We've got an order from an integrator who is fitting out one effects studio's miniature stage. They need a motion control camera car: it runs on the stage's model track, pans and tilts, and shoots stop-frame through tunnel sets. Passes get laid over each other, so pan and tilt must come back within 0.1 degrees. Near scenery mustn't slide when the head turns, so keep the turning axes within 10 mm of the lens's axis. We'd build two a year. Aim for 12,000 dollars a car to make, without the camera.

The studio supplies the camera: a Nikon F3 with MD-4 motor drive and an 18 mm lens, and we may modify body and drive. Allow 2.1 kg for the outfit with its film. It has to shoot 350 full frames on one load at one frame a second, and the film must be loaded in the dark but go on the camera in the light. Pan 80 degrees either side at 20 degrees a second. Tilt from level to 25 degrees down at 4 degrees a second.

The track measures 102 mm between the rail heads. A capstan on the stage tows the car with a thin steel wire at up to 100 mm/s and 20 N. The track banks up to 8 degrees on bends, where the camera stays within 30 degrees of straight ahead. Bigger pans are on level track. The tightest tunnel is 230 mm wide, centred on the track, and 360 mm high over the rails; the camera looks straight ahead in there but may tilt. Where it pans, the set leaves 250 mm all round the lens. Keep the whole car under 5.5 kg. Supply, drivers and the stop button live in a rack beside the stage, with 24 V for the motors, so the car gets one trailing cable.

**Design reasoning**

**What the tunnel, the wire and the film ask**

A frame takes eight perforations of 4.75 mm, so 350 frames need 13.3 m of film. A roll 59 mm across on a 25 mm core holds π/4 × (59² − 25²) / 0.15 = 15.0 m.

The outfit's centre of mass lies about 65 mm behind a tilt axis that passes near the lens: 2.1 kg × 9.81 × 0.065 m = 1.3 N m. With the cradle and a heavier magazine I estimate 1.8 N m, and size the tilt for 2.5. An 8 degree bank adds only 1.8 × sin 8° = 0.25 N m to the pan. With acceleration, bearing and cables I allow 1.5 N m.

**Choices that the limits settle**

| Question | Option | At the brief's limits | Result |
|---|---|---|---|
| Film rolls | One each side of the body | 148 + 2 × 61 = 270 mm wide | Over 230 |
| | One behind the other | A second 61 mm spool in the length: longer tail, more load on the tilt | Loses |
| | Side by side behind the body | Tail about 201 mm | Chosen |
| Pan | Stepper straight on the axis | 0.45 N m against 1.5 | Too weak |
| | Same stepper, 14 to 200 teeth | 0.45 × 14.3 = 6.4 N m holding | Chosen |
| Tilt | Balance weight 60 mm ahead of the axis | 1.8 / (9.81 × 0.06) = 3.1 kg | Breaks the mass limit |
| | Low-play gearhead on the axis | 2.5 N m from the gearhead itself, and a brake to hold it | Loses on the price aim |
| | Screw under the cradle's tail | 23 N at 108 mm | Chosen |

**Turning about the lens**

The pan axis crosses the lens's axis, and the tilt axis passes 6 mm below it. The camera stands in a cradle between two uprights on a turntable. Its seat is 95 mm below the tilt axis, which leaves room for the motor drive under the body.

**Pan: one large gear as the head's floor**

The 200 tooth gear, module 0.8, is also the plate that carries the yoke. A four-point thin-section bearing, 76.2 × 88.9 × 6.35, takes weight and tipping in one row and leaves the middle open. At 20 degrees a second the stepper makes 159 full steps a second, each 0.126 degrees at the head, so the driver must microstep.

Each gear's teeth are 0.04 mm thin: 0.08 mm at 80 mm radius is 0.06 degrees of play. The motor hangs in slots, so the mesh can be closed at its tightest point. The slots also admit a 17 tooth pinion for a faster pan, which is parked on the motor plate.

Left open, the mesh could draw in a finger with up to 6.4 / 0.08 = 80 N. A lid has no room, as the tilt's fork passes 2 mm over the pinion. So two blocks on the motor plate fill the gaps between pinion and gear, one on each side, and leave no opening wider than about 2 mm. One piece serves both sides, and clears the 17 tooth pinion too.

**Tilt: let the heavy tail take up the play**

The tail's weight always pushes the same way on an M4 screw, so thread play stays closed. The screw's effective lever is 108 to 117 mm over the travel. At the weak end it carries 2.5 / 0.108 = 23 N. With a friction of 0.15 that takes 23 × 1.77 × tan 13.4° = 10 N mm, against 19 from a 17 mm geared servo. The thread's lead angle of 3.6 degrees locks itself, so no brake is needed.

Speed is tighter: 4 degrees a second at 116.6 mm is 8.1 mm/s, or 698 turns a minute from a motor rated at 700.

Screw and motor sit in a rocker that dips through the gear's opening. Its two posts reach in beside the mesh of the tilt gears and keep fingers out of it. Stops stand one degree past each end. A stalled motor presses the nose-down stop, only 20 mm from the axis, with about 500 N. That is why the cradle's slender side frames are 7075.

**Keeping the film tight**

The camera's own sprocket meters the film. A round belt from the drive turns the take-up spool through a felt clutch. Its 24 and 44 mm pulleys would wind 43 mm on a bare core for each 38 mm fed, so the clutch always slips and never lets a loop form. A sprung acetal pad brakes the feed spool.

The adapter that replaces the camera's back belongs to the magazine. It holds the gate's edge guides and pressure plate. Two felt lips close each film slot, so the loaded magazine is meant to go on in the light; the film across the open gate, about four frames, is fogged.

**A truck that only has to roll true**

The wire does the pulling, so the wheels need no motor. The deck is 276 × 89 × 3 mm, stiffened at the edges by four folded channels. Four wheels on ball bearings stand on a 162 mm wheelbase. Their flange roots are 101 mm apart for the 102 mm gauge, so the car rides on its treads.

**Wires through a turning head**

Pan motor and home sensor are wired on the truck. Four leads for the head pass under the deck, hang in a slack loop and rise through the pan bearing and a grommet in the gear. A loop outside the head would swing round with it and could catch on the set. A short hairpin beside the far upright takes up the tilt.

**Making two a year**

The price aim leaves nothing for moulds or castings, so nearly everything is cut from stock; only the channels are bent and the springs coiled. One channel serves all four corners, and one spacer serves the wheels and the tilt spindle.

| Pieces | Material | Process |
|---|---|---|
| Deck, motor plate, adapter cheeks | aluminium 6061-T6 | laser, then drilled in a jig |
| Channels | steel DC01 | laser, two bends |
| Uprights, gussets, ribs, pinion guards, cradle plate, rocker, adapter, magazine shell | aluminium 6061-T6 | milled |
| Side frames | aluminium 7075-T6 | milled |
| Pan gear | aluminium 7075-T6 | milled, hobbed |
| Pinion | steel C45 | turned, broached, hobbed |
| Rings, clamps, wheels, pulleys | aluminium 6061-T6 | turned |
| Axles, trunnions, film spindles | stainless 303 | turned |
| Tilt gears and spindle, edge guides | brass C360 | turned and hobbed; milled and lapped |
| Tilt nut | phosphor bronze | milled |
| Rollers, spools, brake pad | acetal | turned |
| Light seals, clutch faces | felt | cut |
| Gate and brake springs; clutch spring | stainless 304; spring steel | coiled |

The studio supplies the camera, its drive and the lens. Bought: stepper, servo, bearings, belt, sensors, connectors and fasteners.

**Building it and getting back in**

The truck comes first, then the pan bearing. Yoke and tilt drive are built on the gear at the bench. The camera, with its magazine, is lowered in without its lens, and the trunnions slide outward into their bearings. The lens goes on after them. Four thumb screws open the magazine. Four small screws free it from the camera, once the belt is off.

**Against the brief**

- Track gauge: met, 101 mm over the flange roots for 102.
- Tow wire: met. 20 N on an end bar's four M3 screws is 5 N each, and at 100 mm/s the wheels make only 0.8 turns a second.
- One cable: met. The car uses 19 of its connector's 20 poles; supply, drivers and stop button stay in the rack.
- 24 V: met for pan and tilt. The camera's drive runs on 9.6 V, so the rack needs a regulator for it.
- Payload 2.1 kg: met; with cradle and magazine it asks about 1.8 N m of the 2.5 that the tilt is sized for.
- Pan 80 degrees at 20 degrees a second: met, 90 either side. At that speed's 159 steps a second, 1.5 N m asks about 0.1 of the stepper's 0.45 N m.
- Tilt: range met, 2 up to 28 down. A clear picture at 25 is missed: with the lens's best point on the pan axis it is clear only to about 24 straight ahead, and to about 21 when panned. Speed to be tested, as it needs 698 of the motor's rated 700 turns a minute. If it falls short, the two equal tilt gears must give way to a pair that steps up, for which the motor has the torque.
- Return within 0.1 degrees: to be tested. Pan has no encoder, so lost steps show only at the home sensor; if the test finds any, the pan needs an encoder.
- Axes near the lens: met, 6 mm of the 10 allowed. The best point along the lens is to be tested.
- 350 frames: met, about 390 on a full roll. Film tension at one frame a second and light-tightness: to be tested.
- Tunnel: met. The harness reaches 101 mm from the middle, where the wall stands at 115. At full nose-down the rear thumb screw stands about 319 mm over the rails, under a roof at 360.
- Room to pan: met. The head's tail sweeps about 201 mm, and the fixed cable loop behind the deck reaches about 216, both within the 250.
- Mass: met by estimate, about 4.7 kg against 5.5.
- Bank of 8 degrees: about 10 by estimate at 30 degrees of pan, to be tested. Missed if the pan's current fails or is cut there. The tow wire's side pull on a bend, about 47 mm over the rails, isn't in the estimate and has to be worked out from the bend's radius and the wire's guides.
- 12,000 dollars: not costed; made and bought pieces have to be priced before release. Stock-cut pieces and the screw drive serve it.

The heavy tail leaves only 3 to 4 degrees of side slope at full pan, and nothing hooks under the rails. The pan is held by motor current alone, so on a bank the tail can swing out if that fails or the stop button cuts it. Before release the truck needs hooks under both rail heads that hold it even then; their fit and the track's fastening have to be worked out on the studio's rail.

The 18 mm lens sees atan(12 / 18) = 33.7 degrees below its axis. From the pan axis, 146 mm over the deck, the deck's front edge lies atan(146 / 93) = 57.5 degrees down and its corners atan(146 / 103) = 54.8. So past about 24 degrees of tilt, or 21 when panned, the foot of the picture may catch the deck's front edge and corners, the gear's rim or the harness beside the deck. All must be out of the picture at 25 before release; how far they move depends on the lens's best point, and it may cost the common channel. The model has neither of these changes yet: it still lacks the rail hooks, and its deck, gear rim and harness are still where the picture may catch them.

design.py (build123d, millimetres) builds the pieces and their assembly, and ends with product, the parts list, where each made piece names the folder of its shop programs. Its other words: bodies: what moves as one, the first standing still; joins: how the copies of a body hold; joints: a tree, each at 0 in the pose drawn; holds_by: the pair that keeps a setting, or hand, or load; stops: copies that meet at the end of a range; loops: pins that close a linkage; couples: gears, screws, belts and cables; rolls: how it runs on the floor; springs: their two ends; cables: drawn only; order: each copy with the way it comes from, and how far; show: about six seconds of the product at work; along: threaded on before the wire is fixed; beside: lies by the product; prop: only held or worked on; in_place: wound, tied or threaded where it sits; yearly: how many are made in a year; spec: the ratings, loads, sizes and flows of such a product; turn: leaves its place by turning; drives: what moves each axis; tools: tool points with their payload. Part 1 of 4:

FILE: design.py
"""Motion control camera car for miniature sets: a 35 mm reflex camera with a bulk magazine, in a nodal pan and tilt head, on a four-wheel rail truck."""

from math import acos, asin, atan2, cos, degrees, dist, hypot, pi, radians, sin, sqrt, tan

from build123d import *


# ---- Threads and holes
PITCH = {1.6: 0.35, 2: 0.4, 2.5: 0.45, 3: 0.5, 4: 0.7, 6: 1.0}
CAP_HEAD = {1.6: 3, 2: 3.8, 2.5: 4.5, 3: 5.5, 4: 7, 6: 10}  # ISO 4762
CLEAR = {1.6: 1.8, 2: 2.4, 2.5: 2.9, 3: 3.4, 4: 4.5, 6: 6.6}
SUNK_HEAD = 2.24  # ISO 10642: head over thread diameter
LEAD_IN = 0.3
PRESS = 0.01  # seats of ball bearings are N7: a tighter one would take up their play
DOWEL_OVER = 0.006  # as sold: m6
PIN_PRESS, PIN_SLIP, SHAFT_PLAY = 0.02, 0.02, 0.01  # a dowel's seat is reamed so much under or over size; journals in ball bearings are g6
TRIPOD_D, TRIPOD_PITCH, TRIPOD_DEPTH, TRIPOD_HEAD = 6.35, 1.27, 6, 9.5  # 1/4-20 UNC camera socket, ISO 1222

# ---- Truck. The origin lies on the floor under the pan axis; the lens looks along -x.
DECK_L, DECK_W, DECK_T = 276, 89, 3
DECK_X, DECK_Z = 45, 60  # its middle, its top
UNDER_DECK = DECK_Z - DECK_T
CHANNEL_L, CHANNEL_H, CHANNEL_W, CHANNEL_T, CHANNEL_R = 114, 16, 9.5, 1.2, 1
CHANNEL_Y, CHANNEL_Z = DECK_W / 2 - 11, UNDER_DECK - CHANNEL_H / 2
SLOT_L, SLOT_W, SLOT_PITCH, SLOTS = 15, 4, 25.4, 4
FLANGE_HOLE = 6  # from the web's back
DECK_SCREWS = (-31.5, 35)  # from a channel's middle; its outer end is negative
WHEELBASE = DECK_L - CHANNEL_L
AXLE_X = {-1: DECK_X - WHEELBASE / 2, 1: DECK_X + WHEELBASE / 2}
BOLT_Y = CHANNEL_Y + FLANGE_HOLE
END_BAR_W, END_BAR_H, END_SCREW_IN, END_SCREW_GAP = 15, 13, 6, 6
END_REBATE = (1.8, 4)  # it keeps the post's nut from turning
TOW_HOLE = 2  # each end of the tow wire passes an end bar and has a ferrule crimped on behind it
POST_AT = (164.5, -13)  # the trailing cable's strain line is tied off under this screw
FLANGE_D, FLANGE_T, TREAD_D, TREAD_W, TREAD_TAPER = 46, 1.5, 41, 9, 0.3
WHEEL_HUB_D, WHEEL_W, WHEEL_DISH, WHEEL_LIP = 12, 15, 2, 1
WHEEL_HOLE_D, WHEEL_HOLE_R = 9.5, 13
GAUGE, FLANGE_PLAY = 102, 1  # between the rails' heads; the flanges' roots stand closer by the play, so the car rides on its treads
WHEEL_Y, AXLE_Z = (GAUGE - FLANGE_PLAY) / 2 - 2 * FLANGE_T, FLANGE_D / 2
WHEEL_TURN = {(-1, -1): -54, (-1, 1): 100, (1, -1): -130, (1, 1): 20}
WHEEL_BEARING = (4, 9, 4)  # 684
SPACER_D, SPACER_L = 5.5, WHEEL_W - WHEEL_LIP - 2 * WHEEL_BEARING[2]
AXLE_D = 6
AXLE_SEAT, AXLE_END = (AXLE_D - 0.02, WHEEL_Y - 1.4), WHEEL_Y + WHEEL_W - WHEEL_LIP - 0.4  # the ground body; the journal ends short, so the screw clamps the bearings
BLOCK_L, BLOCK_T, BLOCK_EAR, BLOCK_STEM, BLOCK_SCREW = 29, 10, 4, 10, 11  # axle blocks
BLOCK_H = UNDER_DECK - CHANNEL_H - AXLE_Z
BLOCK_NOSE = 7  # below the axle

# ---- Pan
MODULE, GEAR_TEETH, PINION_TEETH, CHANGE_TEETH, SHIFT, BACKLASH = 0.8, 200, 14, 17, 0.3, 0.04
GEAR_T, GEAR_TOP = 4.8, 80
GEAR_Z = GEAR_TOP - GEAR_T
MOTOR_X = MODULE * (GEAR_TEETH + PINION_TEETH) / 2
MOTOR_D, MOTOR_L, MOTOR_FLANGE_T, MOTOR_CAP = 57, 49, 5, 7.5
MOTOR_HOLES, MOTOR_PILOT, MOTOR_SHAFT, MOTOR_FLAT, MOTOR_SHAFT_L = 47.1, 38.1, 6.35, 2.7, 24  # NEMA 23 face, ordered with tapped holes
MESH_TRAVEL = 2  # slots in the deck set the mesh and take the change pinion
PLATE_X0, PLATE_X1, PLATE_W, PLATE_T = 49, 121.5, 80, 3
PINION_Z, PINION_HUB_D, PINION_HUB_H, PINION_FACE = 67.3, 9.6, 7.7, 6
PINION_PILOT, PINION_FLAT = 5.3, MOTOR_FLAT + 0.02  # its bore is broached to the shaft's D
CHANGE_HUB_D = 11.5
STUD_AT, STUD_COLLAR_D, STUD_COLLAR_H, STUD_PIN_H = (99, -30), 12, 3.6, 13
GUARD_GAP, GUARD_X, GUARD_Y, GUARD_SCREWS = 0.6, (-8, 12), (7.5, 19), ((0, 14), (8, 14))  # from the pinion's axis; the gap is to the teeth of the gear and of the larger pinion
RING_D, RING_BORE, BASE_T = 106, 65, 5.8
PAN_BEARING, PAN_BALL, PAN_BALLS, PAN_BEARING_Z = (76.2, 88.9, 6.35), 3.2, 44, 66.2  # four-point thin-section bearing
RING_COVER = 1.6  # how far shoulders and clamps reach over a bearing ring
NIP = 0.2  # a clamp ring meets the bearing this much before its seat; the bearing may be 0.13 narrower than its name
RING_Z = PAN_BEARING_Z + NIP
INNER_CLAMP_T, INNER_CLAMP_R, OUTER_CLAMP_T, OUTER_CLAMP_R, OUTER_CLAMP_D, CLAMP_SCREWS = 2.3, 35.3, 2.5, 47.2, 101, 6
GEAR_SCREW_R, GEAR_DOWEL_ANGLE = 48.8, 15
DOWEL_SLOT_W, DOWEL_SLOT_TRAVEL = 3.04, 1  # the gear's slot runs radially, so the dowel sets only the angle
REGISTER_DEPTH, REGISTER_PLAY = 1, 0.04  # a recess centres the gear on the turntable ring, as it did on the hobbing arbor
REGISTER_Z = GEAR_Z + REGISTER_DEPTH
WELL_X0, WELL_X1, WELL_W, SCREW_WAY_W = -34, 31, 27, 10  # the opening in which the tilt drive swings
GEAR_WINDOW_R, GEAR_WINDOW_W, GEAR_WINDOW_ANGLE = 63, 14, 22
STOP_AT, STOP_L, STOP_W, STOP_H = (42.3, -41.3), 9, 6, 12  # the pin meets it just past -90, and the head can't turn right round
STOP_PIN_R, STOP_PIN_ANGLE, STOP_PIN_D, STOP_PIN_L = 58.5, 55, 5, 12  # it also trips the home sensor at -15, where the car stands firm
STOP_PIN_Z = GEAR_TOP - STOP_PIN_L
SENSOR_ANGLE, SENSOR_D, SENSOR_PITCH, SENSOR_L, SENSOR_GAP = 40, 5, 0.5, 18, 0.8
PAD_T, PAD = 2, [(-63, -24), (-46, -24), (-46, 38), (-66, 38), (-70, 30)]

# ---- Yoke; heights from the top of the gear, but the tilt axis from the floor
TILT_Z = 200
FRAME_T, YOKE_Y = 6, 45  # plate thickness, and the middle of uprights and gussets
UPRIGHT_W, UPRIGHT_H, UPRIGHT_SLOT, UPRIGHT_SCREW = 16, 128, (9.4, 11, 107), 4
TILT_BEARING = (4, 13, 5)  # 624
GUSSET_TOE, GUSSET_TOE_H, GUSSET_TOP, GUSSET_H = -56, 9, -19, 66
GUSSET_BAR, GUSSET_STRUT, GUSSET_WINDOW_H = 7.5, 3.2, 56.5
GUSSET_FEET, GUSSET_SCREW_X, GUSSET_SCREW_Z = (-43, -22), -20, 62.5
RIB_X, RIB_T, RIB_FOOT, RIB_TOE_H, RIB_TOP, RIB_H = -11, 7, 27, 10, 5, 66
RIB_WINDOW, RIB_FEET, RIB_SCREW_Z = [(5, 11), (22, 11), (5, 54)], (8.5, 21), 55
WINDOW_R = 3.2
REST_L, REST_W, REST_H, REST_SCREW, REST_FOOT = 12, 6, 6.5, 2.5, -3
RESTS = [(33.5, -25, -20, 12.3), (27, 36, 75, 14.5), (-35, 24, 90, 13.7)]  # x, y, turn, height of the screw's head

# ---- Tilt drive. In the rocker x runs along the screw and the origin is the pivot.
PIVOT_X, PIVOT_H, PIVOT_D, PIVOT_PIN_L = 12.5, 4.5, 3, 60
PIVOT_W, PIVOT_TOP, PIVOT_FOOT, PIVOT_FOOT_H, PIVOT_SEAT = 7, 8.5, 6, 4.3, 8
PIVOT_Y0, PIVOT_Y1, PIVOT_SCREW_Y = 12.7, 68, (20, 62)
TILT_MODULE, TILT_TEETH, TILT_FACE, TILT_BORE, TILT_HUB_D, TILT_HUB_L, TILT_NOSE = 0.5, 28, 3, 3, 8, 4, 1.5
SPINDLE_DROP = 7.5
TILT_MOTOR_RISE = TILT_MODULE * TILT_TEETH - SPINDLE_DROP
ROCKER_X0, ROCKER_W, ROCKER_Z0, ROCKER_Z1, ROCKER_LIP = -3, 25, -13.5, 3.5, 1
ROCKER_POST_L, ROCKER_POST_W, ROCKER_POST_H = 8.5, 4, 5.5
ROCKER_NIB = 5.2  # from the middle: so far in the posts reach, to guard the tilt gears' mesh
ROCKER_SCREW = ((ROCKER_W - ROCKER_POST_W) / 2, ROCKER_Z1 - ROCKER_POST_H / 2)
SPINDLE_BEARING = WHEEL_BEARING  # with the wheels' spacer; the screw's thrust goes into the rocker's lip
ROCKER_X1 = ROCKER_X0 + ROCKER_LIP + 2 * SPINDLE_BEARING[2] + SPACER_L
TILT_PLATE_T, TILT_MOTOR_D, TILT_MOTOR_L, TILT_PILOT, TILT_MOTOR_HOLES = 2.5, 16, 29.5, 6, 12
TILT_GEARBOX_L, TILT_CAN_D, ENCODER_D, ENCODER_L = 11, 17, 15, 1.5
TILT_MOTOR_X = ROCKER_X0 - ROCKER_POST_L - TILT_PLATE_T
TILT_GEAR_X = ROCKER_X0 + ROCKER_LIP - TILT_NOSE - TILT_FACE - TILT_HUB_L
TILT_FLAT, SHOULDER_D = 1.2, 5
COUPLING_D, COUPLING_END, COUPLING_GRIP = 7, 28.5, 10
COLLAR_D, COLLAR_L, TILT_SCREW_L = 6, 4, 145  # M4 rod of class 8.8, greased
NUT_AT, NUT_L, NUT_W, NUT_H = (97.5, -109), 9, 12, 7  # in the cradle
NUT_SOCKET = PIVOT_D + 0.1  # the cradle's weight keeps the pins on one side of it
FORK_L, FORK_W, FORK_H, FORK_WEB, FORK_STEM = 12, 20, 12.5, 2.5, 6

# ---- Cradle. The origin lies on the tilt axis and x runs back along the lens.
POSE = 3
TILT_RANGE, OVERRUN = (-5, 25), 1  # from the pose; a stop stands so far past each end
SEAT_Z, CRADLE_T = -95, 6
SIDE_Y = YOKE_Y - FRAME_T - 1
SIDE_FRONT, SIDE_HEAD, SIDE_HEEL, SIDE_BAR, SIDE_STRUT, SIDE_SCREWS = -4.5, (5.3, 7.5), (32.4, -93), 7.5, 3.4, (6, 20)
SIDE_WINDOW_TOP = -12
STRUT_ANGLE = degrees(atan2(SIDE_HEEL[0] - SIDE_HEAD[0], SIDE_HEAD[1] - SIDE_HEEL[1]))
STRUT_OFFSET = SIDE_HEAD[0] * cos(radians(STRUT_ANGLE)) + SIDE_HEAD[1] * sin(radians(STRUT_ANGLE))
TILT_STOP_LEVER, TILT_STOP_EAR = 20, 9  # nose down, the far strut meets the head of a screw in an ear of its upright
TILT_STOP = (Rot(0, -STRUT_ANGLE - POSE - TILT_RANGE[1] - OVERRUN, 0) * Pos(STRUT_OFFSET + CAP_HEAD[4] / 2, 0, -TILT_STOP_LEVER)).position
UP_STOP_LEVER = 91  # nose up, the sills of both side frames meet the heads of screws in the gussets, behind the ribs
UP_STOP = (Rot(0, OVERRUN - POSE - TILT_RANGE[0], 0) * Pos(SIDE_FRONT - CAP_HEAD[3] / 2, 0, -UP_STOP_LEVER)).position
TILT_SENSOR_AT, TILT_SENSOR_L, TILT_SENSOR_GAP = (0, 22), 25, 0.6  # it stands in the gear, and the cradle plate's front edge passes over it near the pose
TILT_SENSOR_Z = TILT_Z + SEAT_Z - CRADLE_T - TILT_SENSOR_GAP
TRUNNION_D = 6  # with the lens off, each slides outward until its shoulder meets the bearing
TRUNNION_L = YOKE_Y - SIDE_Y + FRAME_T - TILT_BEARING[2]
CRADLE_EDGE = [(33, SIDE_Y + FRAME_T / 2), (35, 52), (63, 52), (91, 13), (108, 13)]
CRADLE_NOTCH = (14, 30)  # room for the tilt motor
CAMERA_SCREW_X, CAMERA_SCREW_Y = 52.5, -12  # the screw's head passes beside the tilt screw

# ---- Camera, in the cradle: Nikon F3 with eye-level finder, MD-4 motor drive and a wide-angle Nikkor
LENS_Z, LENS_FRONT, FLANGE_X = 6, -29.3, 25.5
FILM_X = FLANGE_X + 46.5  # Nikon F mount: flange distance 46.5, throat 44
THROAT, BAYONET_D, BAYONET_T, BAYONET_TURN = 44, 47, 1.5, 60
GATE, FILM_W, FILM_T = (36, 24), 35, 0.15  # 135 film
BODY_X0, BODY_X1, BODY_Y0, BODY_Y1, BODY_Z0, BODY_Z1 = 42, 74, -64, 84, -26, 45
BODY_W, BODY_Y = BODY_Y1 - BODY_Y0, (BODY_Y0 + BODY_Y1) / 2
BODY_FRONT_R, BODY_REAR_R, BODY_SEAMS, COVERING_T, DOOR_POST = 13, 7, (-21, 33), 0.4, 2.5
MIRROR_BOX_X, MIRROR_BOX_W, FINDER_W, FINDER_Z = 31, 60, 42, 41
REWIND_AT, REWIND_TOP = (60.5, -51), 49.5
LUG_AT = (45, 35.3)
WIND_AT, SPROCKET_D, WIND_D, WIND_FLAT, WIND_SQUARE = (66, 30), 12, 5, 2, 3  # 8 teeth, one turn a frame
DRIVE_NECK_Z, DRIVE_Y0 = -34, -62
DRIVE_SIDE = [(32.5, DRIVE_NECK_Z), (32.5, SEAT_Z), (68.5, SEAT_Z), (73, -69), (79.3, -51), (79, DRIVE_NECK_Z)]
DRIVE_SEAM_Z, SEAM_W = -90, 0.4
DRIVE_WELL_Z, DRIVE_WELL_W = -39, 40  # the drive's neck is opened for the belt and its pulley
SUPPLY_AT, SUPPLY_D, SUPPLY_PITCH, SUPPLY_DEPTH = (11, 68, -91), 6, 0.5, 4  # the socket at the foot of the grip
SUPPLY_PLUG_D, SUPPLY_PLUG_L, SUPPLY_OUTLET = 6.5, 10, (-7.5, 7)  # an angled plug, with its lead upward
MOUNT_AT, MOUNT_W, MOUNT_H, MOUNT_TURN = (55.5, -63), 27, 4, 9
MOUNT_Y = DRIVE_Y0 - COVERING_T
PLUG_AT, PLUG_TURN, PLUG_L, PLUG_PITCH = (80, -72, -56), 17, 18, 4.5

# ---- Magazine. Its origin lies in the middle of its front lower edge.
MAG_X, MAG_Z, MAG_L, MAG_H, MAG_R, MAG_WALL, MAG_FLOOR, MAG_CORNER = 84, -24, 96, 57, 48, 3, 4, 14
FILM_Z = LENS_Z - MAG_Z  # the film's middle over the magazine's underside
ADAPTER_T, ADAPTER_H = MAG_X - BODY_X1, 56
CHEEK_L, CHEEK_T, CHEEK_SCREW_X, CHEEK_SCREW_IN = 26, 2, (-22, -4), 3.5
ADAPTER_W = BODY_W - 2 * CHEEK_T
ADAPTER_SCREW_Y, ADAPTER_SCREW_Z, ADAPTER_SCREW_SUNK = 68, (12, 44), 4
TONGUE_W, TONGUE_H, TONGUE_PLAY = 1, 1.6, 0.2  # like the door that it replaces, the adapter reaches the foam in the body's groove
FOAM_T, FOAM_SQUEEZE = 1.5, 0.5
TRAP_DEPTH = TONGUE_H + FOAM_T - FOAM_SQUEEZE
LID_T, LID_SKIRT, LID_SKIRT_H, LID_PLAY, SEAL_T, SEAL_SQUEEZE = 1.8, 1.1, 1.6, 0.2, 1, 0.2
LID_Z = MAG_H + SEAL_T - SEAL_SQUEEZE
BOSS_X, BOSS_R, BOSS_BLEND = (8, 89), 5, 10.5
LID_LUG_X, LID_LUG_L, LID_LUG_W, LID_LUG_H, LID_LUG_SCREWS = 22, 17, 8.5, 7, (30, 36)
LID_SCREW_X, LID_SCREW_Y = 26, BODY_W / 2 - MAG_WALL - LID_LUG_W / 2
LID_SCREWS = [(BOSS_X[0], 0), (LID_SCREW_X, -LID_SCREW_Y), (LID_SCREW_X, LID_SCREW_Y), (BOSS_X[1], 0)]
THUMB_D, THUMB_H, THUMB_NECK_D, THUMB_NECK_H, THUMB_L = 16.5, 4, 11, 1.5, 8
SPOOL_X, SPOOL_Y, SPOOL_D, SPOOL_FLANGE_T, CORE_D = 51, 34, 61, 1.5, 25  # 15.2 m of film fill the core to 59
SPOOL_Z, SPOOL_SCREW_Z = FILM_Z - FILM_W / 2 - 0.2 - SPOOL_FLANGE_T, 15
SPOOL_H = LID_Z - SPOOL_Z - 0.8  # the lid keeps it on its spindle
ROLL_D = (58, 28)  # feed, take-up
SPOOL_BEARING, SPOOL_SPACER_L, SPOOL_SHOULDER_D = (6, 13, 5), 3, 8  # two 686 carry each spindle, in a boss of the floor
SPOOL_STACK = 2 * SPOOL_BEARING[2] + SPOOL_SPACER_L
SPOOL_BOSS_D, SPOOL_BOSS_H = 17, SPOOL_STACK + 1
SPOOL_SEAT, SPOOL_RECESS_D = SPOOL_BOSS_H + 2, SPOOL_BOSS_D + 2  # the spool's core hangs over the boss, and shades its bearings
MANDREL_D, MANDREL_L, MANDREL_FLAT, SPINDLE_COLLAR_D, CLUTCH_SHAFT, CLUTCH_FLAT = 8, 20, 3.5, 12, 5, 2.1
ROLLER_D, ROLLER_RELIEF, ROLLER_LAND, ROLLER_PIN_D, ROLLER_PIN_L, ROLLER_Y = 11, 0.5, 5, 4, 45, 55
GATE_ROLLER_X, MAG_ROLLER_X, GATE_ROLLER_L = FILM_X + FILM_T + ROLLER_D / 2 - MAG_X, 12, 38
MAG_ROLLER_L = LID_Z - SEAL_T - MAG_FLOOR - 0.5  # clear of the lid's felt
GATE_PIN_SCREW_Z = 5
FILM_SLOT_Y, FILM_SLOT_W, FILM_SLOT_L = ROLLER_Y + (ROLLER_D + FILM_T) / 2, 4, FILM_W + 5  # two felts line each slot, and keep the rolls dark off the camera
THROAT_SQUEEZE = 0.1  # each lip is cut so far past the slot's middle, so the two close on the film and on each other beside it
GATE_WINDOW_Y, GATE_WINDOW_W, GATE_WINDOW_H, GATE_WINDOW_R, WINDOW_FELT_W = ROLLER_Y + 0.25, 15.5, GATE_ROLLER_L + 0.3, 2.5, 2.5
GATE_DEPTH = BODY_X1 - FILM_X
GUIDE_L, GUIDE_H, GUIDE_T, GUIDE_SCREW, GUIDE_SCREW_SUNK = 44, 6, GATE_DEPTH - 0.05, 15, 0.2
GUIDE_PLAY = 0.02  # in all; the guides are lapped to it on the film in use
GUIDE_Z = (FILM_W + GUIDE_PLAY + GUIDE_H) / 2
KEEPER_L, KEEPER_H, KEEPER_T = 8, 24, GATE_DEPTH - FILM_T - 0.25  # between the rows of teeth, it keeps the film on the sprocket
PRESSURE_L, PRESSURE_H, PRESSURE_T, PRESSURE_POCKET, PRESSURE_PLAY = 42, 34, 3.5, 2.5, 0.2
EAR_ROOT, EAR_TIP, EAR_H, EAR_LIFT = 22, 14, 2.5, 0.4  # off the camera the plate comes forward by the lift, until its ears meet the edge guides' backs
EAR_T = FILM_T + PRESSURE_T - GATE_DEPTH - EAR_LIFT
GATE_SPRING, GATE_SPRING_Y = (4, 0.4, 6, 10), 11  # outside, wire, fitted and free length
BELT_D, BELT_GROOVE, BELT_Z, DRIVE_PULLEY_D, TAKE_UP_PULLEY_D = 3, 3.6, -7.7, 24, 44  # at the cord's middle; a bare core would wind 43 for each 38 fed
CLUTCH_D, CLUTCH_PLATE_T, FELT_T, PULLEY_T, PULLEY_RIM_D, CLUTCH_HUB_T, CLUTCH_CUP = 22, 4, 1, 6, 48.5, 3.4, 1.9
PULLEY_BEARING, PULLEY_LIP = (5, 11, 5), 0.7  # a 685 takes the belt's pull, so only the felts drive the spindle
CLUTCH_PLATE_Z = -0.3 - CLUTCH_PLATE_T
PULLEY_Z = CLUTCH_PLATE_Z - FELT_T - PULLEY_T
CLUTCH_HUB_Z = PULLEY_Z - FELT_T - CLUTCH_HUB_T
CLUTCH_SPRING = (8.5, 0.7, 5.2, 11.5)  # the clutch draws the film through its felt throat onto a full roll, and slips before a bare core draws it through the gate
CLUTCH_NUT_D, CLUTCH_NUT_T, CLUTCH_NUT_SPIGOT = 16, 4, (6.8, 4.4)
CLUTCH_NUT_Z = CLUTCH_HUB_Z + CLUTCH_CUP - CLUTCH_SPRING[2] - CLUTCH_NUT_T
TAKE_UP_END = CLUTCH_NUT_Z - 2
DRIVE_PULLEY_HUB = (11, 4)
DRUM_D, DRUM_T, DRUM_Z, DRUM_HUB_D, DRUM_HUB_H = 38, 5.5, -7, 12, 4  # on the feed spindle
DRUM_HUB_Z = DRUM_Z - DRUM_HUB_H
BRAKE_X, BRAKE_L, BRAKE_W, BRAKE_H, BRAKE_Z, BRAKE_SCREW = 71, 25, 21, 8.5, -4.5, (6, 6.5)  # the brass knob sets the feed spool's drag
BRAKE_PAD_D, BRAKE_PAD_L, BRAKE_ROD_L, BRAKE_THREAD_L = 4.3, 6, 20, 9
BRAKE_SPRING = (3.5, 0.45, 8, 11)  # 3.8 N on the pad hold the film back with 0.6 N on a full roll and 1.4 N on a bare core
BRAKE_IN, BRAKE_OUT = 1, 2  # the knob's travel: 5 N when it seats on the bar, 1.3 N at the other end
BRAKE_TIP = SPOOL_X + DRUM_D / 2
DRAG_X, DRAG_L, DRAG_TIP_D, DRAG_TIP_OUT, DRAG_TIP_IN = 19, 8, 1.5, 0.75, 0.8  # a nylon-tipped set screw keeps the knob where it is put
KNOB_X, KNOB_HOLE = BRAKE_X + BRAKE_L + BRAKE_IN, 9.5
KNOB_D, KNOB_H, KNOB_NECK_D, KNOB_COLLAR_D, KNOB_COLLAR_H, KNOB_L = 15, 6, 7.5, 10.5, 2.5, 13

# ---- Connectors and the harness, which reaches the head through the pan bearing
BASE_PLUG_AT, BASE_PLUG_TURN, BASE_PLUG, BASE_PLUG_EAR = (AXLE_X[1] + SLOT_PITCH / 2 + 5.3, CHANNEL_Z), 35, (11, 9, 27), 7.5  # screwed to a slot of the far channel
DECK_PLUG_AT, DECK_PLUG_W = (123, -24), 14
LEAD_D, LEAD_PITCH, CABLE_WAY_D = 1.8, 36, 60
CLIP_AT, CLIP_W, CLIP_T, CLIP_BORE, CLIP_REACH = (35.5, 38.5), 8, 0.8, 4.4, 8  # a P-clip under the deck
CLIP_Z, CLIP_BOLT = UNDER_DECK - CLIP_T - CLIP_BORE / 2, (CLIP_AT[0] - CLIP_REACH, CLIP_AT[1])
GROMMET_AT, GROMMET_HOLE, GROMMET_BORE, GROMMET_D, GROMMET_LIP = (-11, 22), 8, 5, 11, 1.5  # in the gear
RIB_TIE_H, RIB_BAR = 33, 4.4  # a tie round the far rib's sloping bar holds the camera's lead

# ---- Frames of the links, and turns that point a piece's z along an axis
SIDES = (-1, 1)
UP, DOWN, REAR, FRONT = Rot(0, 0, 0), Rot(180, 0, 0), Rot(0, 90, 0), Rot(0, -90, 0)
OUT = {-1: Rot(90, 0, 0), 1: Rot(-90, 0, 0)}
TABLE = Pos(0, 0, GEAR_TOP)
CRADLE = Pos(0, 0, TILT_Z) * Rot(0, -POSE, 0)
MAGAZINE = CRADLE * Pos(MAG_X, BODY_Y, MAG_Z)
NUT_POINT = (CRADLE * Pos(NUT_AT[0], 0, NUT_AT[1])).position
NUT_RUN, NUT_RISE = NUT_POINT.X - PIVOT_X, NUT_POINT.Z - GEAR_TOP - PIVOT_H
SCREW_ANGLE = degrees(atan2(NUT_RISE, NUT_RUN) + asin(SPINDLE_DROP / hypot(NUT_RUN, NUT_RISE)))
NUT_X = sqrt(NUT_RUN**2 + NUT_RISE**2 - SPINDLE_DROP**2)
ROCKER = TABLE * Pos(PIVOT_X, 0, PIVOT_H) * Rot(0, -SCREW_ANGLE, 0)
SPINDLE = ROCKER * Pos(0, 0, -SPINDLE_DROP) * REAR
TILT_MOTOR = ROCKER * Pos(0, 0, TILT_MOTOR_RISE) * REAR
TILT_ROTOR = TILT_MOTOR * Rot(0, 0, 180 + 180 / TILT_TEETH)
PAN_ROTOR = Pos(MOTOR_X, 0, 0) * Rot(0, 0, 180 / PINION_TEETH)
FEED, TAKE_UP = MAGAZINE * Pos(SPOOL_X, -SPOOL_Y, 0), MAGAZINE * Pos(SPOOL_X, SPOOL_Y, 0)
WIND = CRADLE * Pos(*WIND_AT, 0)
X, Y, Z = Vector(1, 0, 0), Vector(0, 1, 0), Vector(0, 0, 1)
LOW, HIGH = (Align.CENTER, Align.CENTER, Align.MIN), (Align.CENTER, Align.CENTER, Align.MAX)


def polar(radius, angle):
    return radius * cos(radians(angle)), radius * sin(radians(angle))


def circle_of(radius, count, start=0):
    return [polar(radius, start + 360 * k / count) for k in range(count)]


def under_gear(points):
    """The points on the gear's underside, which lies higher in the register."""
    return [(x, y, REGISTER_DEPTH if hypot(x, y) < RING_D / 2 else 0) for x, y in points]


DECK_BOLTS = [(AXLE_X[end] - end * x, side * BOLT_Y) for end in SIDES for side in SIDES for x in DECK_SCREWS]
DOMED_BOLTS = [(AXLE_X[end] - end * DECK_SCREWS[0], BOLT_Y) for end in SIDES]
FLUSH_BOLTS = [bolt for bolt in DECK_BOLTS if bolt not in DOMED_BOLTS]
BLOCK_BOLTS = [(AXLE_X[end] + ear * BLOCK_SCREW, side * BOLT_Y) for end in SIDES for side in SIDES for ear in SIDES]
MOTOR_BOLTS = [(a * MOTOR_HOLES / 2, b * MOTOR_HOLES / 2) for a in SIDES for b in SIDES]
GUARD_BOLTS = [(x, side * y) for side in SIDES for x, y in GUARD_SCREWS]
BASE_BOLTS, GEAR_BOLTS = circle_of(INNER_CLAMP_R, 4, 45), circle_of(GEAR_SCREW_R, 4, 45)
INNER_BOLTS, OUTER_BOLTS = circle_of(INNER_CLAMP_R, CLAMP_SCREWS), circle_of(OUTER_CLAMP_R, CLAMP_SCREWS)
GEAR_DOWEL_AT = polar(GEAR_SCREW_R, GEAR_DOWEL_ANGLE)
STOP_PIN_AT, SENSOR_AT = polar(STOP_PIN_R, STOP_PIN_ANGLE), polar(STOP_PIN_R, SENSOR_ANGLE)
UPRIGHT_BOLTS = [(a * UPRIGHT_SCREW, side * YOKE_Y) for side in SIDES for a in SIDES]
GUSSET_BOLTS = [(x, side * YOKE_Y) for side in SIDES for x in GUSSET_FEET]
RIB_BOLTS = [(RIB_X, side * (YOKE_Y + FRAME_T / 2 + y)) for side in SIDES for y in RIB_FEET]
REST_BOLTS = [(x + polar(REST_FOOT, turn)[0], y + polar(REST_FOOT, turn)[1]) for x, y, turn, _ in RESTS]
PIVOT_BOLTS = [(PIVOT_X + (PIVOT_W + PIVOT_FOOT) / 2, side * y) for side in SIDES for y in PIVOT_SCREW_Y]
SIDE_BOLTS = [(x, side * SIDE_Y) for side in SIDES for x in SIDE_SCREWS]
CHEEK_BOLT_Z = (CHEEK_SCREW_IN, ADAPTER_H - CHEEK_SCREW_IN)
GUIDE_BOLTS = [(-BODY_Y + a * GUIDE_SCREW, FILM_Z + b * GUIDE_Z) for b in SIDES for a in SIDES]
BRAKE_BOLTS = [(BRAKE_X + BRAKE_SCREW[0], side * BRAKE_SCREW[1] - SPOOL_Y) for side in SIDES]
SPOOL_AXES = [(SPOOL_X, side * SPOOL_Y) for side in SIDES]


# ---- Sketches and features that many pieces share


def outline(corners, plane=Plane.XY):
    """A polygon; a third number rounds that corner, or chamfers it if it is negative."""
    with BuildSketch(plane) as sketch:
        add(Face(Wire.make_polygon([c[:2] for c in corners])))
        for u, v, size in [c for c in corners if len(c) > 2 and c[2]]:
            corner = sketch.vertices().sort_by_distance((u, v, 0))[0]
            fillet(corner, size) if size > 0 else chamfer(corner, -size)
    return sketch.sketch


def half_section(corners):
    """The section of a turned piece, from (diameter, height) corners."""
    return outline([(c[0] / 2, *c[1:]) for c in corners], Plane.XZ)


def ring_section(bore, outside, height, edge=0):
    return half_section([(bore, 0), (outside, 0, -edge), (outside, height, -edge), (bore, height)])


def block(x0, x1, y0, y1, z0, z1, mode=Mode.ADD):
    with Locations((min(x0, x1), min(y0, y1), min(z0, z1))):
        Box(abs(x1 - x0), abs(y1 - y0), abs(z1 - z0), align=Align.MIN, mode=mode)


def holes(points, along, d, depth, mouth=0):
    """Holes that start at the points; mouth is the diameter of a 90 degree countersink."""
    with Locations(*[Plane(origin=p, z_dir=along) for p in points]):
        Cylinder(d / 2, depth, align=LOW, mode=Mode.SUBTRACT)
        if mouth:
            Cone(mouth / 2, d / 2, (mouth - d) / 2, align=LOW, mode=Mode.SUBTRACT)


def sunk_holes(points, along, size, depth):
    holes(points, along, CLEAR[size], depth, SUNK_HEAD * size)


def seats(points, along, d, depth):
    """Reamed or bored holes with a lead-in."""
    holes(points, along, d, depth, d + 2 * LEAD_IN)


def level(points, z):
    return [(x, y, z) for x, y in points]


def teeth(module, count, shift=0.0, z=0.0):
    """The outline of a 20 degree involute spur gear with a tooth on +x."""
    pitch, pressure = module * count / 2, radians(20)
    base, root, tip = pitch * cos(pressure), pitch + module * (shift - 1.25), pitch + module * (shift + 1)
    involute = lambda angle: tan(angle) - angle
    thick = module * (pi / 2 + 2 * shift * tan(pressure)) - BACKLASH
    half = lambda r: degrees(thick / (2 * pitch) + involute(pressure) - involute(acos(min(base / r, 1))))
    start = max(base, root)
    flank = (start, (2 * start + tip) / 3, tip)
    edges = []
    for middle in (360 * k / count for k in range(count)):
        at = lambda r, way: polar(r, middle + way * half(r))
        for way in SIDES:
            edges.append(Edge.make_three_point_arc(*[at(r, way) for r in flank]))
            if start > root:
                edges.append(Edge.make_line(at(root, way), at(start, way)))
        edges.append(Edge.make_three_point_arc(at(tip, -1), at(tip, 0), at(tip, 1)))
        edges.append(Edge.make_three_point_arc(at(root, 1), polar(root, middle + 180 / count), polar(root, middle + 360 / count - half(root))))
    return Pos(0, 0, z) * Face(Wire(edges))


def d_section(d, flat, z=0.0):
    """A hole for a shaft with a flat on +x."""
    with BuildSketch(Plane.XY.offset(z)) as section:
        Circle(d / 2)
        with Locations((flat, 0)):
            Rectangle(d, d, align=(Align.MIN, Align.CENTER), mode=Mode.SUBTRACT)
    return section.sketch


def fluted(d, depth, count, z):
    """A grip with straight flutes."""
    steps = ((0, 0), (0.55, 0), (0.775, depth))
    return outline([polar(d / 2 - drop, 360 * (k + part) / count) for k in range(count) for part, drop in steps], Plane.XY.offset(z))


def tangents(circles):
    """Where a band leaves each circle (x, y, radius) and meets the next; a negative radius is passed clockwise."""
    runs = []
    for (x0, y0, r0), (x1, y1, r1) in zip(circles, circles[1:]):
        heading = atan2(y1 - y0, x1 - x0) - asin((r1 - r0) / hypot(x1 - x0, y1 - y0))
        runs.append(((x0 + r0 * sin(heading), y0 - r0 * cos(heading)), (x1 + r1 * sin(heading), y1 - r1 * cos(heading))))
    return runs


# ---- Truck


def make_deck():
    with BuildPart() as deck:
        with BuildSketch():
            with Locations((DECK_X, 0)):
                RectangleRounded(DECK_L, DECK_W, 1)
            Circle(CABLE_WAY_D / 2, mode=Mode.SUBTRACT)
            with Locations((MOTOR_X + MESH_TRAVEL / 4, 0)):
                SlotCenterToCenter(MESH_TRAVEL, MOTOR_PILOT + 0.3, mode=Mode.SUBTRACT)
                with Locations(*MOTOR_BOLTS):
                    SlotCenterToCenter(MESH_TRAVEL, CLEAR[3], mode=Mode.SUBTRACT)
        extrude(amount=DECK_T)
        sunk_holes(level([*FLUSH_BOLTS, CLIP_BOLT], DECK_T), -Z, 3, DECK_T)
        sunk_holes(level([STOP_AT], 0), Z, 2.5, DECK_T)
        holes(level(BASE_BOLTS + DOMED_BOLTS, DECK_T), -Z, CLEAR[3], DECK_T)
        holes(level([POST_AT], DECK_T), -Z, CLEAR[6], DECK_T)
        holes(level([SENSOR_AT], DECK_T), -Z, SENSOR_D, DECK_T)
    return deck.part


def make_channel():
    """The web's back lies on y = 0. Both flanges are drilled, so one piece serves at all four corners."""
    h, t, outer = CHANNEL_H / 2, CHANNEL_T, CHANNEL_R + CHANNEL_T
    with BuildPart() as channel:
        section = [(-CHANNEL_W, h), (0, h, outer), (0, -h, outer), (-CHANNEL_W, -h), (-CHANNEL_W, t - h), (-t, t - h, CHANNEL_R), (-t, h - t, CHANNEL_R), (-CHANNEL_W, h - t)]
        extrude(outline(section, Plane.YZ), CHANNEL_L / 2, both=True)
        with BuildSketch(Plane.XZ):
            with GridLocations(SLOT_PITCH, 0, SLOTS, 1):
                SlotOverall(SLOT_L, SLOT_W)
        extrude(amount=t, mode=Mode.SUBTRACT)
        holes([(END_SCREW_IN - CHANNEL_L / 2, 0, a * END_SCREW_GAP / 2) for a in SIDES], -Y, CLEAR[3], t)
        holes([(x, -FLANGE_HOLE, h) for x in (*DECK_SCREWS, -BLOCK_SCREW, BLOCK_SCREW)], -Z, CLEAR[3], CHANNEL_H)
    return channel.part


def make_end_bar():
    with BuildPart() as bar:
        block(0, END_BAR_W, -CHANNEL_Y, CHANNEL_Y, -END_BAR_H / 2, END_BAR_H / 2)
        for side in SIDES:
            holes([(END_SCREW_IN, side * CHANNEL_Y, a * END_SCREW_GAP / 2) for a in SIDES], -side * Y, 3, 10)
        holes([(0, 0, 0)], X, TOW_HOLE, END_BAR_W)
        block(END_BAR_W - END_REBATE[0], END_BAR_W, -CHANNEL_Y, CHANNEL_Y, END_BAR_H / 2 - END_REBATE[1], END_BAR_H, Mode.SUBTRACT)
    return bar.part


def make_axle_block():
    ear, stem = BLOCK_H - BLOCK_EAR, BLOCK_STEM / 2
    half = [(stem, -BLOCK_NOSE, 2.5), (stem, ear, 3), (BLOCK_L / 2, ear), (BLOCK_L / 2, BLOCK_H)]
    with BuildPart() as part:
        extrude(outline(half + [(-c[0], *c[1:]) for c in half[::-1]], Plane.XZ), BLOCK_T / 2, both=True)
        seats([(0, -BLOCK_T / 2, 0)], Y, AXLE_D, BLOCK_T)
        holes([(a * BLOCK_SCREW, 0, BLOCK_H) for a in SIDES], -Z, CLEAR[3], BLOCK_EAR)
        holes([(0, 0, -BLOCK_NOSE)], Z, 3, BLOCK_NOSE)
    return part.part


def make_axle():
    journal = WHEEL_BEARING[0] - SHAFT_PLAY
    half = [AXLE_SEAT, (SPACER_D, WHEEL_Y - 1), (SPACER_D, WHEEL_Y), (journal, WHEEL_Y), (journal, AXLE_END, -0.2), (0, AXLE_END)]
    with BuildPart() as axle:
        revolve(half_section([(c[0], -c[1], *c[2:]) for c in half[::-1]] + half), Axis.Z)
        for side in SIDES:
            holes([(0, 0, side * AXLE_END)], -side * Z, 2.5, 8)
    return axle.part


def make_wheel():
    bore, lip = WHEEL_BEARING[1] - PRESS, WHEEL_W - WHEEL_LIP
    with BuildPart() as wheel:
        revolve(half_section([
            (bore, 0, -LEAD_IN), (FLANGE_D, 0, -0.3), (FLANGE_D, FLANGE_T), (TREAD_D, 2 * FLANGE_T), (TREAD_D - 2 * TREAD_TAPER, TREAD_W, -0.5), (TREAD_D - 4, TREAD_W),
            (WHEEL_HUB_D, TREAD_W + WHEEL_DISH, 0.5), (WHEEL_HUB_D, WHEEL_W, -0.4), (WHEEL_BEARING[1] - 1, WHEEL_W), (WHEEL_BEARING[1] - 1, lip), (bore, lip)]), Axis.Z)
        holes([(WHEEL_HOLE_R, 0, 0)], Z, WHEEL_HOLE_D, WHEEL_W)
    return wheel.part


def sleeve(bore, outside, length, edge=0):
    with BuildPart() as part:
        revolve(ring_section(bore, outside, length, edge), Axis.Z)
    return part.part


def make_bearing_spacer():
    return sleeve(WHEEL_BEARING[0] + 0.1, SPACER_D, SPACER_L)


# ---- Pan drive and turntable


def make_motor_plate():
    with BuildPart() as plate:
        with BuildSketch():
            with Locations(((PLATE_X0 + PLATE_X1) / 2 - MOTOR_X, 0)):
                RectangleRounded(PLATE_X1 - PLATE_X0, PLATE_W, 1)
            with Locations((-MOTOR_X, 0)):
                Circle(RING_D / 2 + 1, mode=Mode.SUBTRACT)
            Circle(MOTOR_SHAFT, mode=Mode.SUBTRACT)
        extrude(amount=PLATE_T)
        holes(level(MOTOR_BOLTS, PLATE_T), -Z, CLEAR[3], PLATE_T)
        sunk_holes(level([(STUD_AT[0] - MOTOR_X, STUD_AT[1]), *GUARD_BOLTS], 0), Z, 3, PLATE_T)
    return plate.part


def pinion(count, shift, hub, bore, screw):
    with BuildPart() as part:
        Cylinder(hub / 2, PINION_HUB_H, align=LOW)
        extrude(teeth(MODULE, count, shift, PINION_HUB_H), PINION_FACE, dir=Z)
        holes([(0, 0, 0)], Z, bore, PINION_HUB_H + PINION_FACE, MOTOR_SHAFT + 2 * LEAD_IN)
        holes([(hub / 2, 0, PINION_HUB_H / 2)], -X, screw, hub / 2)
    return part.part


def make_pinion():
    with BuildPart() as part:
        add(pinion(PINION_TEETH, SHIFT, PINION_HUB_D, PINION_PILOT, 2))
        extrude(d_section(MOTOR_SHAFT, PINION_FLAT), PINION_HUB_H + PINION_FACE, dir=Z, mode=Mode.SUBTRACT)
    return part.part


def make_change_pinion():
    """Parked on its stud; on the motor it turns the pan a fifth faster."""
    return pinion(CHANGE_TEETH, 0, CHANGE_HUB_D, MOTOR_SHAFT, 2.5)


def make_pinion_stud():
    pin, top = MOTOR_SHAFT - 0.05, STUD_COLLAR_H + STUD_PIN_H
    with BuildPart() as stud:
        revolve(half_section([(0, 0), (STUD_COLLAR_D, 0), (STUD_COLLAR_D, STUD_COLLAR_H, -0.3), (pin, STUD_COLLAR_H), (pin, top, -0.5), (0, top)]), Axis.Z)
        holes([(0, 0, 0)], Z, 3, 7.5)
    return stud.part


def make_pinion_guard():
    """It fills the gap between pinion and gear, and turned over it serves on the other side. The origin lies on the pinion's axis, at half the guard's height."""
    half = (GEAR_TOP - DECK_Z - PLATE_T) / 2
    with BuildPart() as guard:
        block(*GUARD_X, *GUARD_Y, -half, half)
        holes([(-MOTOR_X, 0, -half)], Z, MODULE * (GEAR_TEETH + 2 - 2 * SHIFT) + 2 * GUARD_GAP, 2 * half)
        holes([(0, 0, -half)], Z, MODULE * (CHANGE_TEETH + 2) + 2 * GUARD_GAP, 2 * half)
        for side in SIDES:
            holes(level(GUARD_SCREWS, side * half), -side * Z, 3, 7)
    return guard.part


def make_base_ring():
    """The lower tier: it stands on the deck and carries the pan bearing's inner ring."""
    seat, shoulder, trough = PAN_BEARING_Z - DECK_Z, PAN_BEARING[0] + 2 * RING_COVER, OUTER_CLAMP_D + 1
    top, floor = seat + PAN_BEARING[2] - NIP, seat - OUTER_CLAMP_T - 0.5
    with BuildPart() as ring:
        revolve(half_section([
            (RING_BORE, 0), (RING_D, 0), (RING_D, BASE_T, -0.3), (trough, BASE_T), (trough, floor), (shoulder, floor), (shoulder, seat),
            (PAN_BEARING[0], seat), (PAN_BEARING[0], top, -LEAD_IN), (RING_BORE, top)]), Axis.Z)
        holes(level(BASE_BOLTS, 0), Z, 3, 8)
        holes(level(INNER_BOLTS, top), -Z, 2, 6)
    return ring.part


def make_turntable_ring():
    """The upper tier: it sits on the bearing's outer ring and carries the gear."""
    height, depth, lip = REGISTER_Z - RING_Z, PAN_BEARING[2] - NIP, PAN_BEARING[1] - 2 * RING_COVER
    with BuildPart() as ring:
        revolve(half_section([(PAN_BEARING[1], 0, -LEAD_IN), (RING_D, 0, -0.3), (RING_D, height, -LEAD_IN), (lip, height), (lip, depth), (PAN_BEARING[1], depth)]), Axis.Z)
        holes(level(OUTER_BOLTS, 0), Z, 2, 6)
        holes(level(GEAR_BOLTS, height), -Z, 3, height)
        seats(level([GEAR_DOWEL_AT], height), -Z, 3 - PIN_PRESS, height)
    return ring.part


def make_inner_clamp():
    with BuildPart() as ring:
        revolve(ring_section(RING_BORE, PAN_BEARING[0] + 2 * RING_COVER, INNER_CLAMP_T), Axis.Z)
        sunk_holes(level(INNER_BOLTS, INNER_CLAMP_T), -Z, 2, INNER_CLAMP_T)
    return ring.part


def make_outer_clamp():
    with BuildPart() as ring:
        revolve(ring_section(PAN_BEARING[1] - 2 * RING_COVER, OUTER_CLAMP_D, OUTER_CLAMP_T), Axis.Z)
        sunk_holes(level(OUTER_BOLTS, OUTER_CLAMP_T), -Z, 2, OUTER_CLAMP_T)
    return ring.part


def make_pan_gear():
    web = MODULE * (GEAR_TEETH / 2 - 4)
    with BuildPart() as gear:
        Cylinder(web, GEAR_T, align=LOW)
        Cylinder((RING_D + REGISTER_PLAY) / 2, REGISTER_DEPTH, align=LOW, mode=Mode.SUBTRACT)
        with BuildSketch():
            with Locations(((WELL_X0 + WELL_X1) / 2, 0)):
                RectangleRounded(WELL_X1 - WELL_X0, WELL_W, 4.5)
            Rectangle(GEAR_WINDOW_R, SCREW_WAY_W, align=(Align.MIN, Align.CENTER))
            SlotArc(Edge.make_circle(GEAR_WINDOW_R, start_angle=-GEAR_WINDOW_ANGLE, end_angle=GEAR_WINDOW_ANGLE), GEAR_WINDOW_W)
        extrude(amount=GEAR_T, mode=Mode.SUBTRACT)
        sunk_holes(level(GEAR_BOLTS, GEAR_T), -Z, 3, GEAR_T)
        for size, bolts in ((3, UPRIGHT_BOLTS + RIB_BOLTS), (2.5, GUSSET_BOLTS + REST_BOLTS)):
            for x, y, z in under_gear(bolts):
                holes([(x, y, 0)], Z, CLEAR[size], GEAR_T, SUNK_HEAD * size + 2 * z)
        holes(level(PIVOT_BOLTS, 0), Z, 2.5, GEAR_T)
        with BuildSketch():
            with Locations(GEAR_DOWEL_AT):
                SlotCenterToCenter(DOWEL_SLOT_TRAVEL, DOWEL_SLOT_W, rotation=GEAR_DOWEL_ANGLE)
        extrude(amount=GEAR_T, mode=Mode.SUBTRACT)
        chamfer(gear.edges(Select.LAST).group_by(Axis.Z)[0], LEAD_IN)
        seats(under_gear([STOP_PIN_AT]), Z, STOP_PIN_D - PIN_PRESS, GEAR_T)
        holes(level([GROMMET_AT], 0), Z, GROMMET_HOLE, GEAR_T)
        holes(level([TILT_SENSOR_AT], 0), Z, SENSOR_D, GEAR_T)
        extrude(teeth(MODULE, GEAR_TEETH, -SHIFT).make_holes([Wire.make_circle(web)]), GEAR_T, dir=Z)
    return gear.part


def make_pan_stop():
    with BuildPart() as stop:
        Box(STOP_L, STOP_W, STOP_H, align=LOW)
        holes([(0, 0, 0)], Z, 2.5, 9)
    return stop.part


def make_glare_pad():
    """Black felt that keeps the bright gear from flaring into the lens."""
    with BuildPart() as pad:
        extrude(outline([(x, y, 1) for x, y in PAD]), PAD_T, dir=Z)
    return pad.part


# ---- Yoke


def upright_frame(ear=()):
    """The near hand; ear lists the corners of an ear on its rear edge."""
    (width, low, high), pivot, half = UPRIGHT_SLOT, TILT_Z - GEAR_TOP, UPRIGHT_W / 2
    with BuildPart() as upright:
        with BuildSketch(Plane.XZ):
            add(outline([(-half, 0), (half, 0), *ear, (half, UPRIGHT_H), (-half, UPRIGHT_H)]))
            with Locations((0, (low + high) / 2)):
                SlotOverall(high - low, width, rotation=90, mode=Mode.SUBTRACT)
        extrude(amount=FRAME_T / 2, both=True)
        holes([(0, -FRAME_T / 2, pivot)], Y, TILT_BEARING[1] - 2, FRAME_T)
        seats([(0, -FRAME_T / 2, pivot)], Y, TILT_BEARING[1] - PRESS, TILT_BEARING[2])
        holes([(a * UPRIGHT_SCREW, 0, 0) for a in SIDES], Z, 3, 8)
        holes([(-UPRIGHT_W / 2, 0, GUSSET_SCREW_Z)], X, CLEAR[2], UPRIGHT_W / 2)
    return upright.part


def make_near_upright():
    return upright_frame()

def make_far_upright():
    x, z, half, back = TILT_STOP.X, TILT_Z - GEAR_TOP + TILT_STOP.Z, TILT_STOP_EAR / 2, UPRIGHT_W / 2
    ear = [(back, z - half, 5.5), (x + half, z - half, 4), (x + half, z + half, 4), (back, z + half, 5.5)]
    with BuildPart() as upright:
        add(mirror(upright_frame(ear), Plane.XZ, mode=Mode.PRIVATE))
        holes([(x, -FRAME_T / 2, z)], Y, 4, FRAME_T)
    return upright.part


def make_gusset():
    back = -UPRIGHT_W / 2
    slope = (GUSSET_TOP - GUSSET_TOE) / (GUSSET_H - GUSSET_TOE_H)
    inner = lambda z: GUSSET_TOE + GUSSET_STRUT * hypot(1, slope) + slope * (z - GUSSET_TOE_H)
    with BuildPart() as gusset:
        extrude(outline([(back, 0), (back, GUSSET_H), (GUSSET_TOP, GUSSET_H, 2), (GUSSET_TOE, GUSSET_TOE_H, 8), (GUSSET_TOE, 0)], Plane.XZ), FRAME_T / 2, both=True)
        window = [(back - GUSSET_BAR, GUSSET_BAR), (back - GUSSET_BAR, GUSSET_WINDOW_H), (inner(GUSSET_WINDOW_H), GUSSET_WINDOW_H), (inner(GUSSET_BAR), GUSSET_BAR)]
        extrude(outline([(*c, WINDOW_R) for c in window], Plane.XZ), FRAME_T / 2, both=True, mode=Mode.SUBTRACT)
        holes([(x, 0, 0) for x in GUSSET_FEET], Z, CLEAR[2.5], GUSSET_BAR)
        holes([(RIB_X, -FRAME_T / 2, RIB_SCREW_Z)], Y, CLEAR[2], FRAME_T)
        holes([(UP_STOP.X, -FRAME_T / 2, TILT_Z - GEAR_TOP + UP_STOP.Z)], Y, 3, FRAME_T)
        holes([(GUSSET_SCREW_X, 0, GUSSET_SCREW_Z)], X, CLEAR[2], back - GUSSET_SCREW_X)
        holes([(GUSSET_SCREW_X, 0, GUSSET_SCREW_Z)], -X, 4, 5)
    return gusset.part


def make_rib():
    """It braces an upright sideways; y runs outward from the gusset's face."""
    with BuildPart() as rib:
        extrude(outline([(0, 0), (RIB_FOOT, 0), (RIB_FOOT, RIB_TOE_H, 4), (RIB_TOP, RIB_H), (0, RIB_H)], Plane.YZ), RIB_T / 2, both=True)
        extrude(outline([(*c, WINDOW_R) for c in RIB_WINDOW], Plane.YZ), RIB_T / 2, both=True, mode=Mode.SUBTRACT)
        holes([(0, y, 0) for y in RIB_FEET], Z, 3, 8)
        holes([(0, 0, RIB_SCREW_Z)], Y, 2, 6)
    return rib.part


def make_rest_block():
    """Their screws stand clear of the cradle, also at its stops, and carry nothing."""
    with BuildPart() as rest:
        Box(REST_L, REST_W, REST_H, align=LOW)
        holes([(REST_SCREW, 0, REST_H)], -Z, 2, REST_H)
        holes([(REST_FOOT, 0, REST_H)], -Z, 2.5, REST_H)
    return rest.part


# ---- Tilt drive


def make_far_pivot_block():
    half, length = PIVOT_W / 2, PIVOT_Y1 - PIVOT_Y0
    with BuildPart() as part:
        extrude(outline([(-half, 0), (half + PIVOT_FOOT, 0), (half + PIVOT_FOOT, PIVOT_FOOT_H), (half, PIVOT_FOOT_H), (half, PIVOT_TOP), (-half, PIVOT_TOP)], Plane.XZ), length, dir=Y)
        seats([(0, 0, PIVOT_H)], Y, PIVOT_D - PIN_PRESS, PIVOT_SEAT)
        holes([(0, length, PIVOT_H)], -Y, PIVOT_D + 1, length - PIVOT_SEAT)
        holes([(half + PIVOT_FOOT / 2, y - PIVOT_Y0, PIVOT_FOOT_H) for y in PIVOT_SCREW_Y], -Z, CLEAR[2.5], PIVOT_FOOT_H)
    return part.part


def make_near_pivot_block():
    with BuildPart() as part:
        add(mirror(make_far_pivot_block(), Plane.XZ, mode=Mode.PRIVATE))
    return part.part


def make_rocker():
    half, post_y, post_z = ROCKER_W / 2, *ROCKER_SCREW
    with BuildPart() as rocker:
        extrude(outline([(-half, ROCKER_Z1), (-half, ROCKER_Z0, -7), (half, ROCKER_Z0, -7), (half, ROCKER_Z1)], Plane.YZ.offset(ROCKER_X0)), ROCKER_X1 - ROCKER_X0, dir=X)
        for side in SIDES:
            block(ROCKER_X0 - ROCKER_POST_L, ROCKER_X0, side * half, side * ROCKER_NIB, ROCKER_Z1 - ROCKER_POST_H, ROCKER_Z1)
        holes([(ROCKER_X0 - ROCKER_POST_L, 0, z) for z in (-SPINDLE_DROP, TILT_MOTOR_RISE)], X, TILT_MODULE * (TILT_TEETH + 2) + 2 * GUARD_GAP, ROCKER_POST_L)  # room for the gears
        holes([(ROCKER_X0 - ROCKER_POST_L, side * post_y, post_z) for side in SIDES], X, 2, 6)
        holes([(ROCKER_X1, 0, -SPINDLE_DROP)], -X, SPINDLE_BEARING[1] - 1.4, ROCKER_X1 - ROCKER_X0)
        seats([(ROCKER_X1, 0, -SPINDLE_DROP)], -X, SPINDLE_BEARING[1] - PRESS, ROCKER_X1 - ROCKER_X0 - ROCKER_LIP)
        for side in SIDES:
            seats([(0, side * half, 0)], -side * Y, PIVOT_D + 0.04, half)
    return rocker.part


def make_tilt_motor_plate():
    """The origin lies on the motor's axis, in its face."""
    (post_y, post_z), half, crown = ROCKER_SCREW, ROCKER_W / 2, TILT_MOTOR_D / 2 + 0.5
    low, high = ROCKER_Z1 - ROCKER_POST_H - TILT_MOTOR_RISE, ROCKER_Z1 - TILT_MOTOR_RISE
    with BuildPart() as plate:
        extrude(outline([(-half, low), (half, low), (half, high, 2), (crown - 2.5, crown, 6), (2.5 - crown, crown, 6), (-half, high, 2)], Plane.YZ), TILT_PLATE_T, dir=X)
        seats([(0, 0, 0)], X, TILT_PILOT, TILT_PLATE_T)
        holes([(0, side * TILT_MOTOR_HOLES / 2, 0) for side in SIDES], X, CLEAR[1.6], TILT_PLATE_T)
        holes([(0, side * post_y, post_z - TILT_MOTOR_RISE) for side in SIDES], X, 2.2, TILT_PLATE_T)
    return plate.part


def make_tilt_gear():
    top = TILT_HUB_L + TILT_FACE
    with BuildPart() as gear:
        Cylinder(TILT_HUB_D / 2, TILT_HUB_L, align=LOW)
        extrude(teeth(TILT_MODULE, TILT_TEETH, 0, TILT_HUB_L), TILT_FACE, dir=Z)
        with Locations((0, 0, top)):
            Cylinder(SHOULDER_D / 2, TILT_NOSE, align=LOW)
        seats([(0, 0, 0)], Z, TILT_BORE, top + TILT_NOSE)
        holes([(TILT_HUB_D / 2, 0, TILT_HUB_L / 2)], -X, 2, TILT_HUB_D / 2)
    return gear.part


def make_tilt_spindle():
    """Journal and coupling in one; z counts from the rocker's pivot."""
    seat, journal, step = TILT_BORE - SHAFT_PLAY, SPINDLE_BEARING[0] - SHAFT_PLAY, ROCKER_X0 + ROCKER_LIP + 0.4
    with BuildPart() as spindle:
        revolve(half_section([
            (0, TILT_GEAR_X), (seat, TILT_GEAR_X, -0.3), (seat, step), (journal, step, -0.3), (journal, ROCKER_X1), (SHOULDER_D, ROCKER_X1), (SHOULDER_D, ROCKER_X1 + 1),
            (COUPLING_D, ROCKER_X1 + 1, -0.4), (COUPLING_D, COUPLING_END, -0.4), (0, COUPLING_END)]), Axis.Z)
        holes([(0, 0, COUPLING_END)], -Z, 4, COUPLING_GRIP + 2.5)
        block(TILT_FLAT, journal, -journal, journal, TILT_GEAR_X, TILT_GEAR_X + TILT_HUB_L, Mode.SUBTRACT)
    return spindle.part


def make_lock_collar():
    return sleeve(4, COLLAR_D, COLLAR_L, 0.3)


def make_tilt_nut():
    with BuildPart() as nut:
        Box(NUT_L, NUT_W, NUT_H)
        holes([(NUT_L / 2, 0, 0)], -X, 4, NUT_L)
        for side in SIDES:
            holes([(0, side * NUT_W / 2, 0)], -side * Y, NUT_SOCKET, 2.5)
    return nut.part


def make_fork():
    """The origin lies under the cradle plate, on the stem's axis."""
    gap, pin_z = NUT_W / 2 + 0.1, NUT_AT[1] - SEAT_Z + CRADLE_T
    with BuildPart() as fork:
        Box(FORK_L, FORK_W, FORK_H, align=HIGH)
        block(-FORK_L, FORK_L, -gap, gap, -FORK_H, -FORK_WEB, Mode.SUBTRACT)
        Cylinder(FORK_STEM / 2 - 0.01, CRADLE_T - 0.2, align=LOW)
        for side in SIDES:
            seats([(0, side * FORK_W / 2, pin_z)], -side * Y, PIVOT_D - PIN_PRESS, FORK_W / 2)
    return fork.part
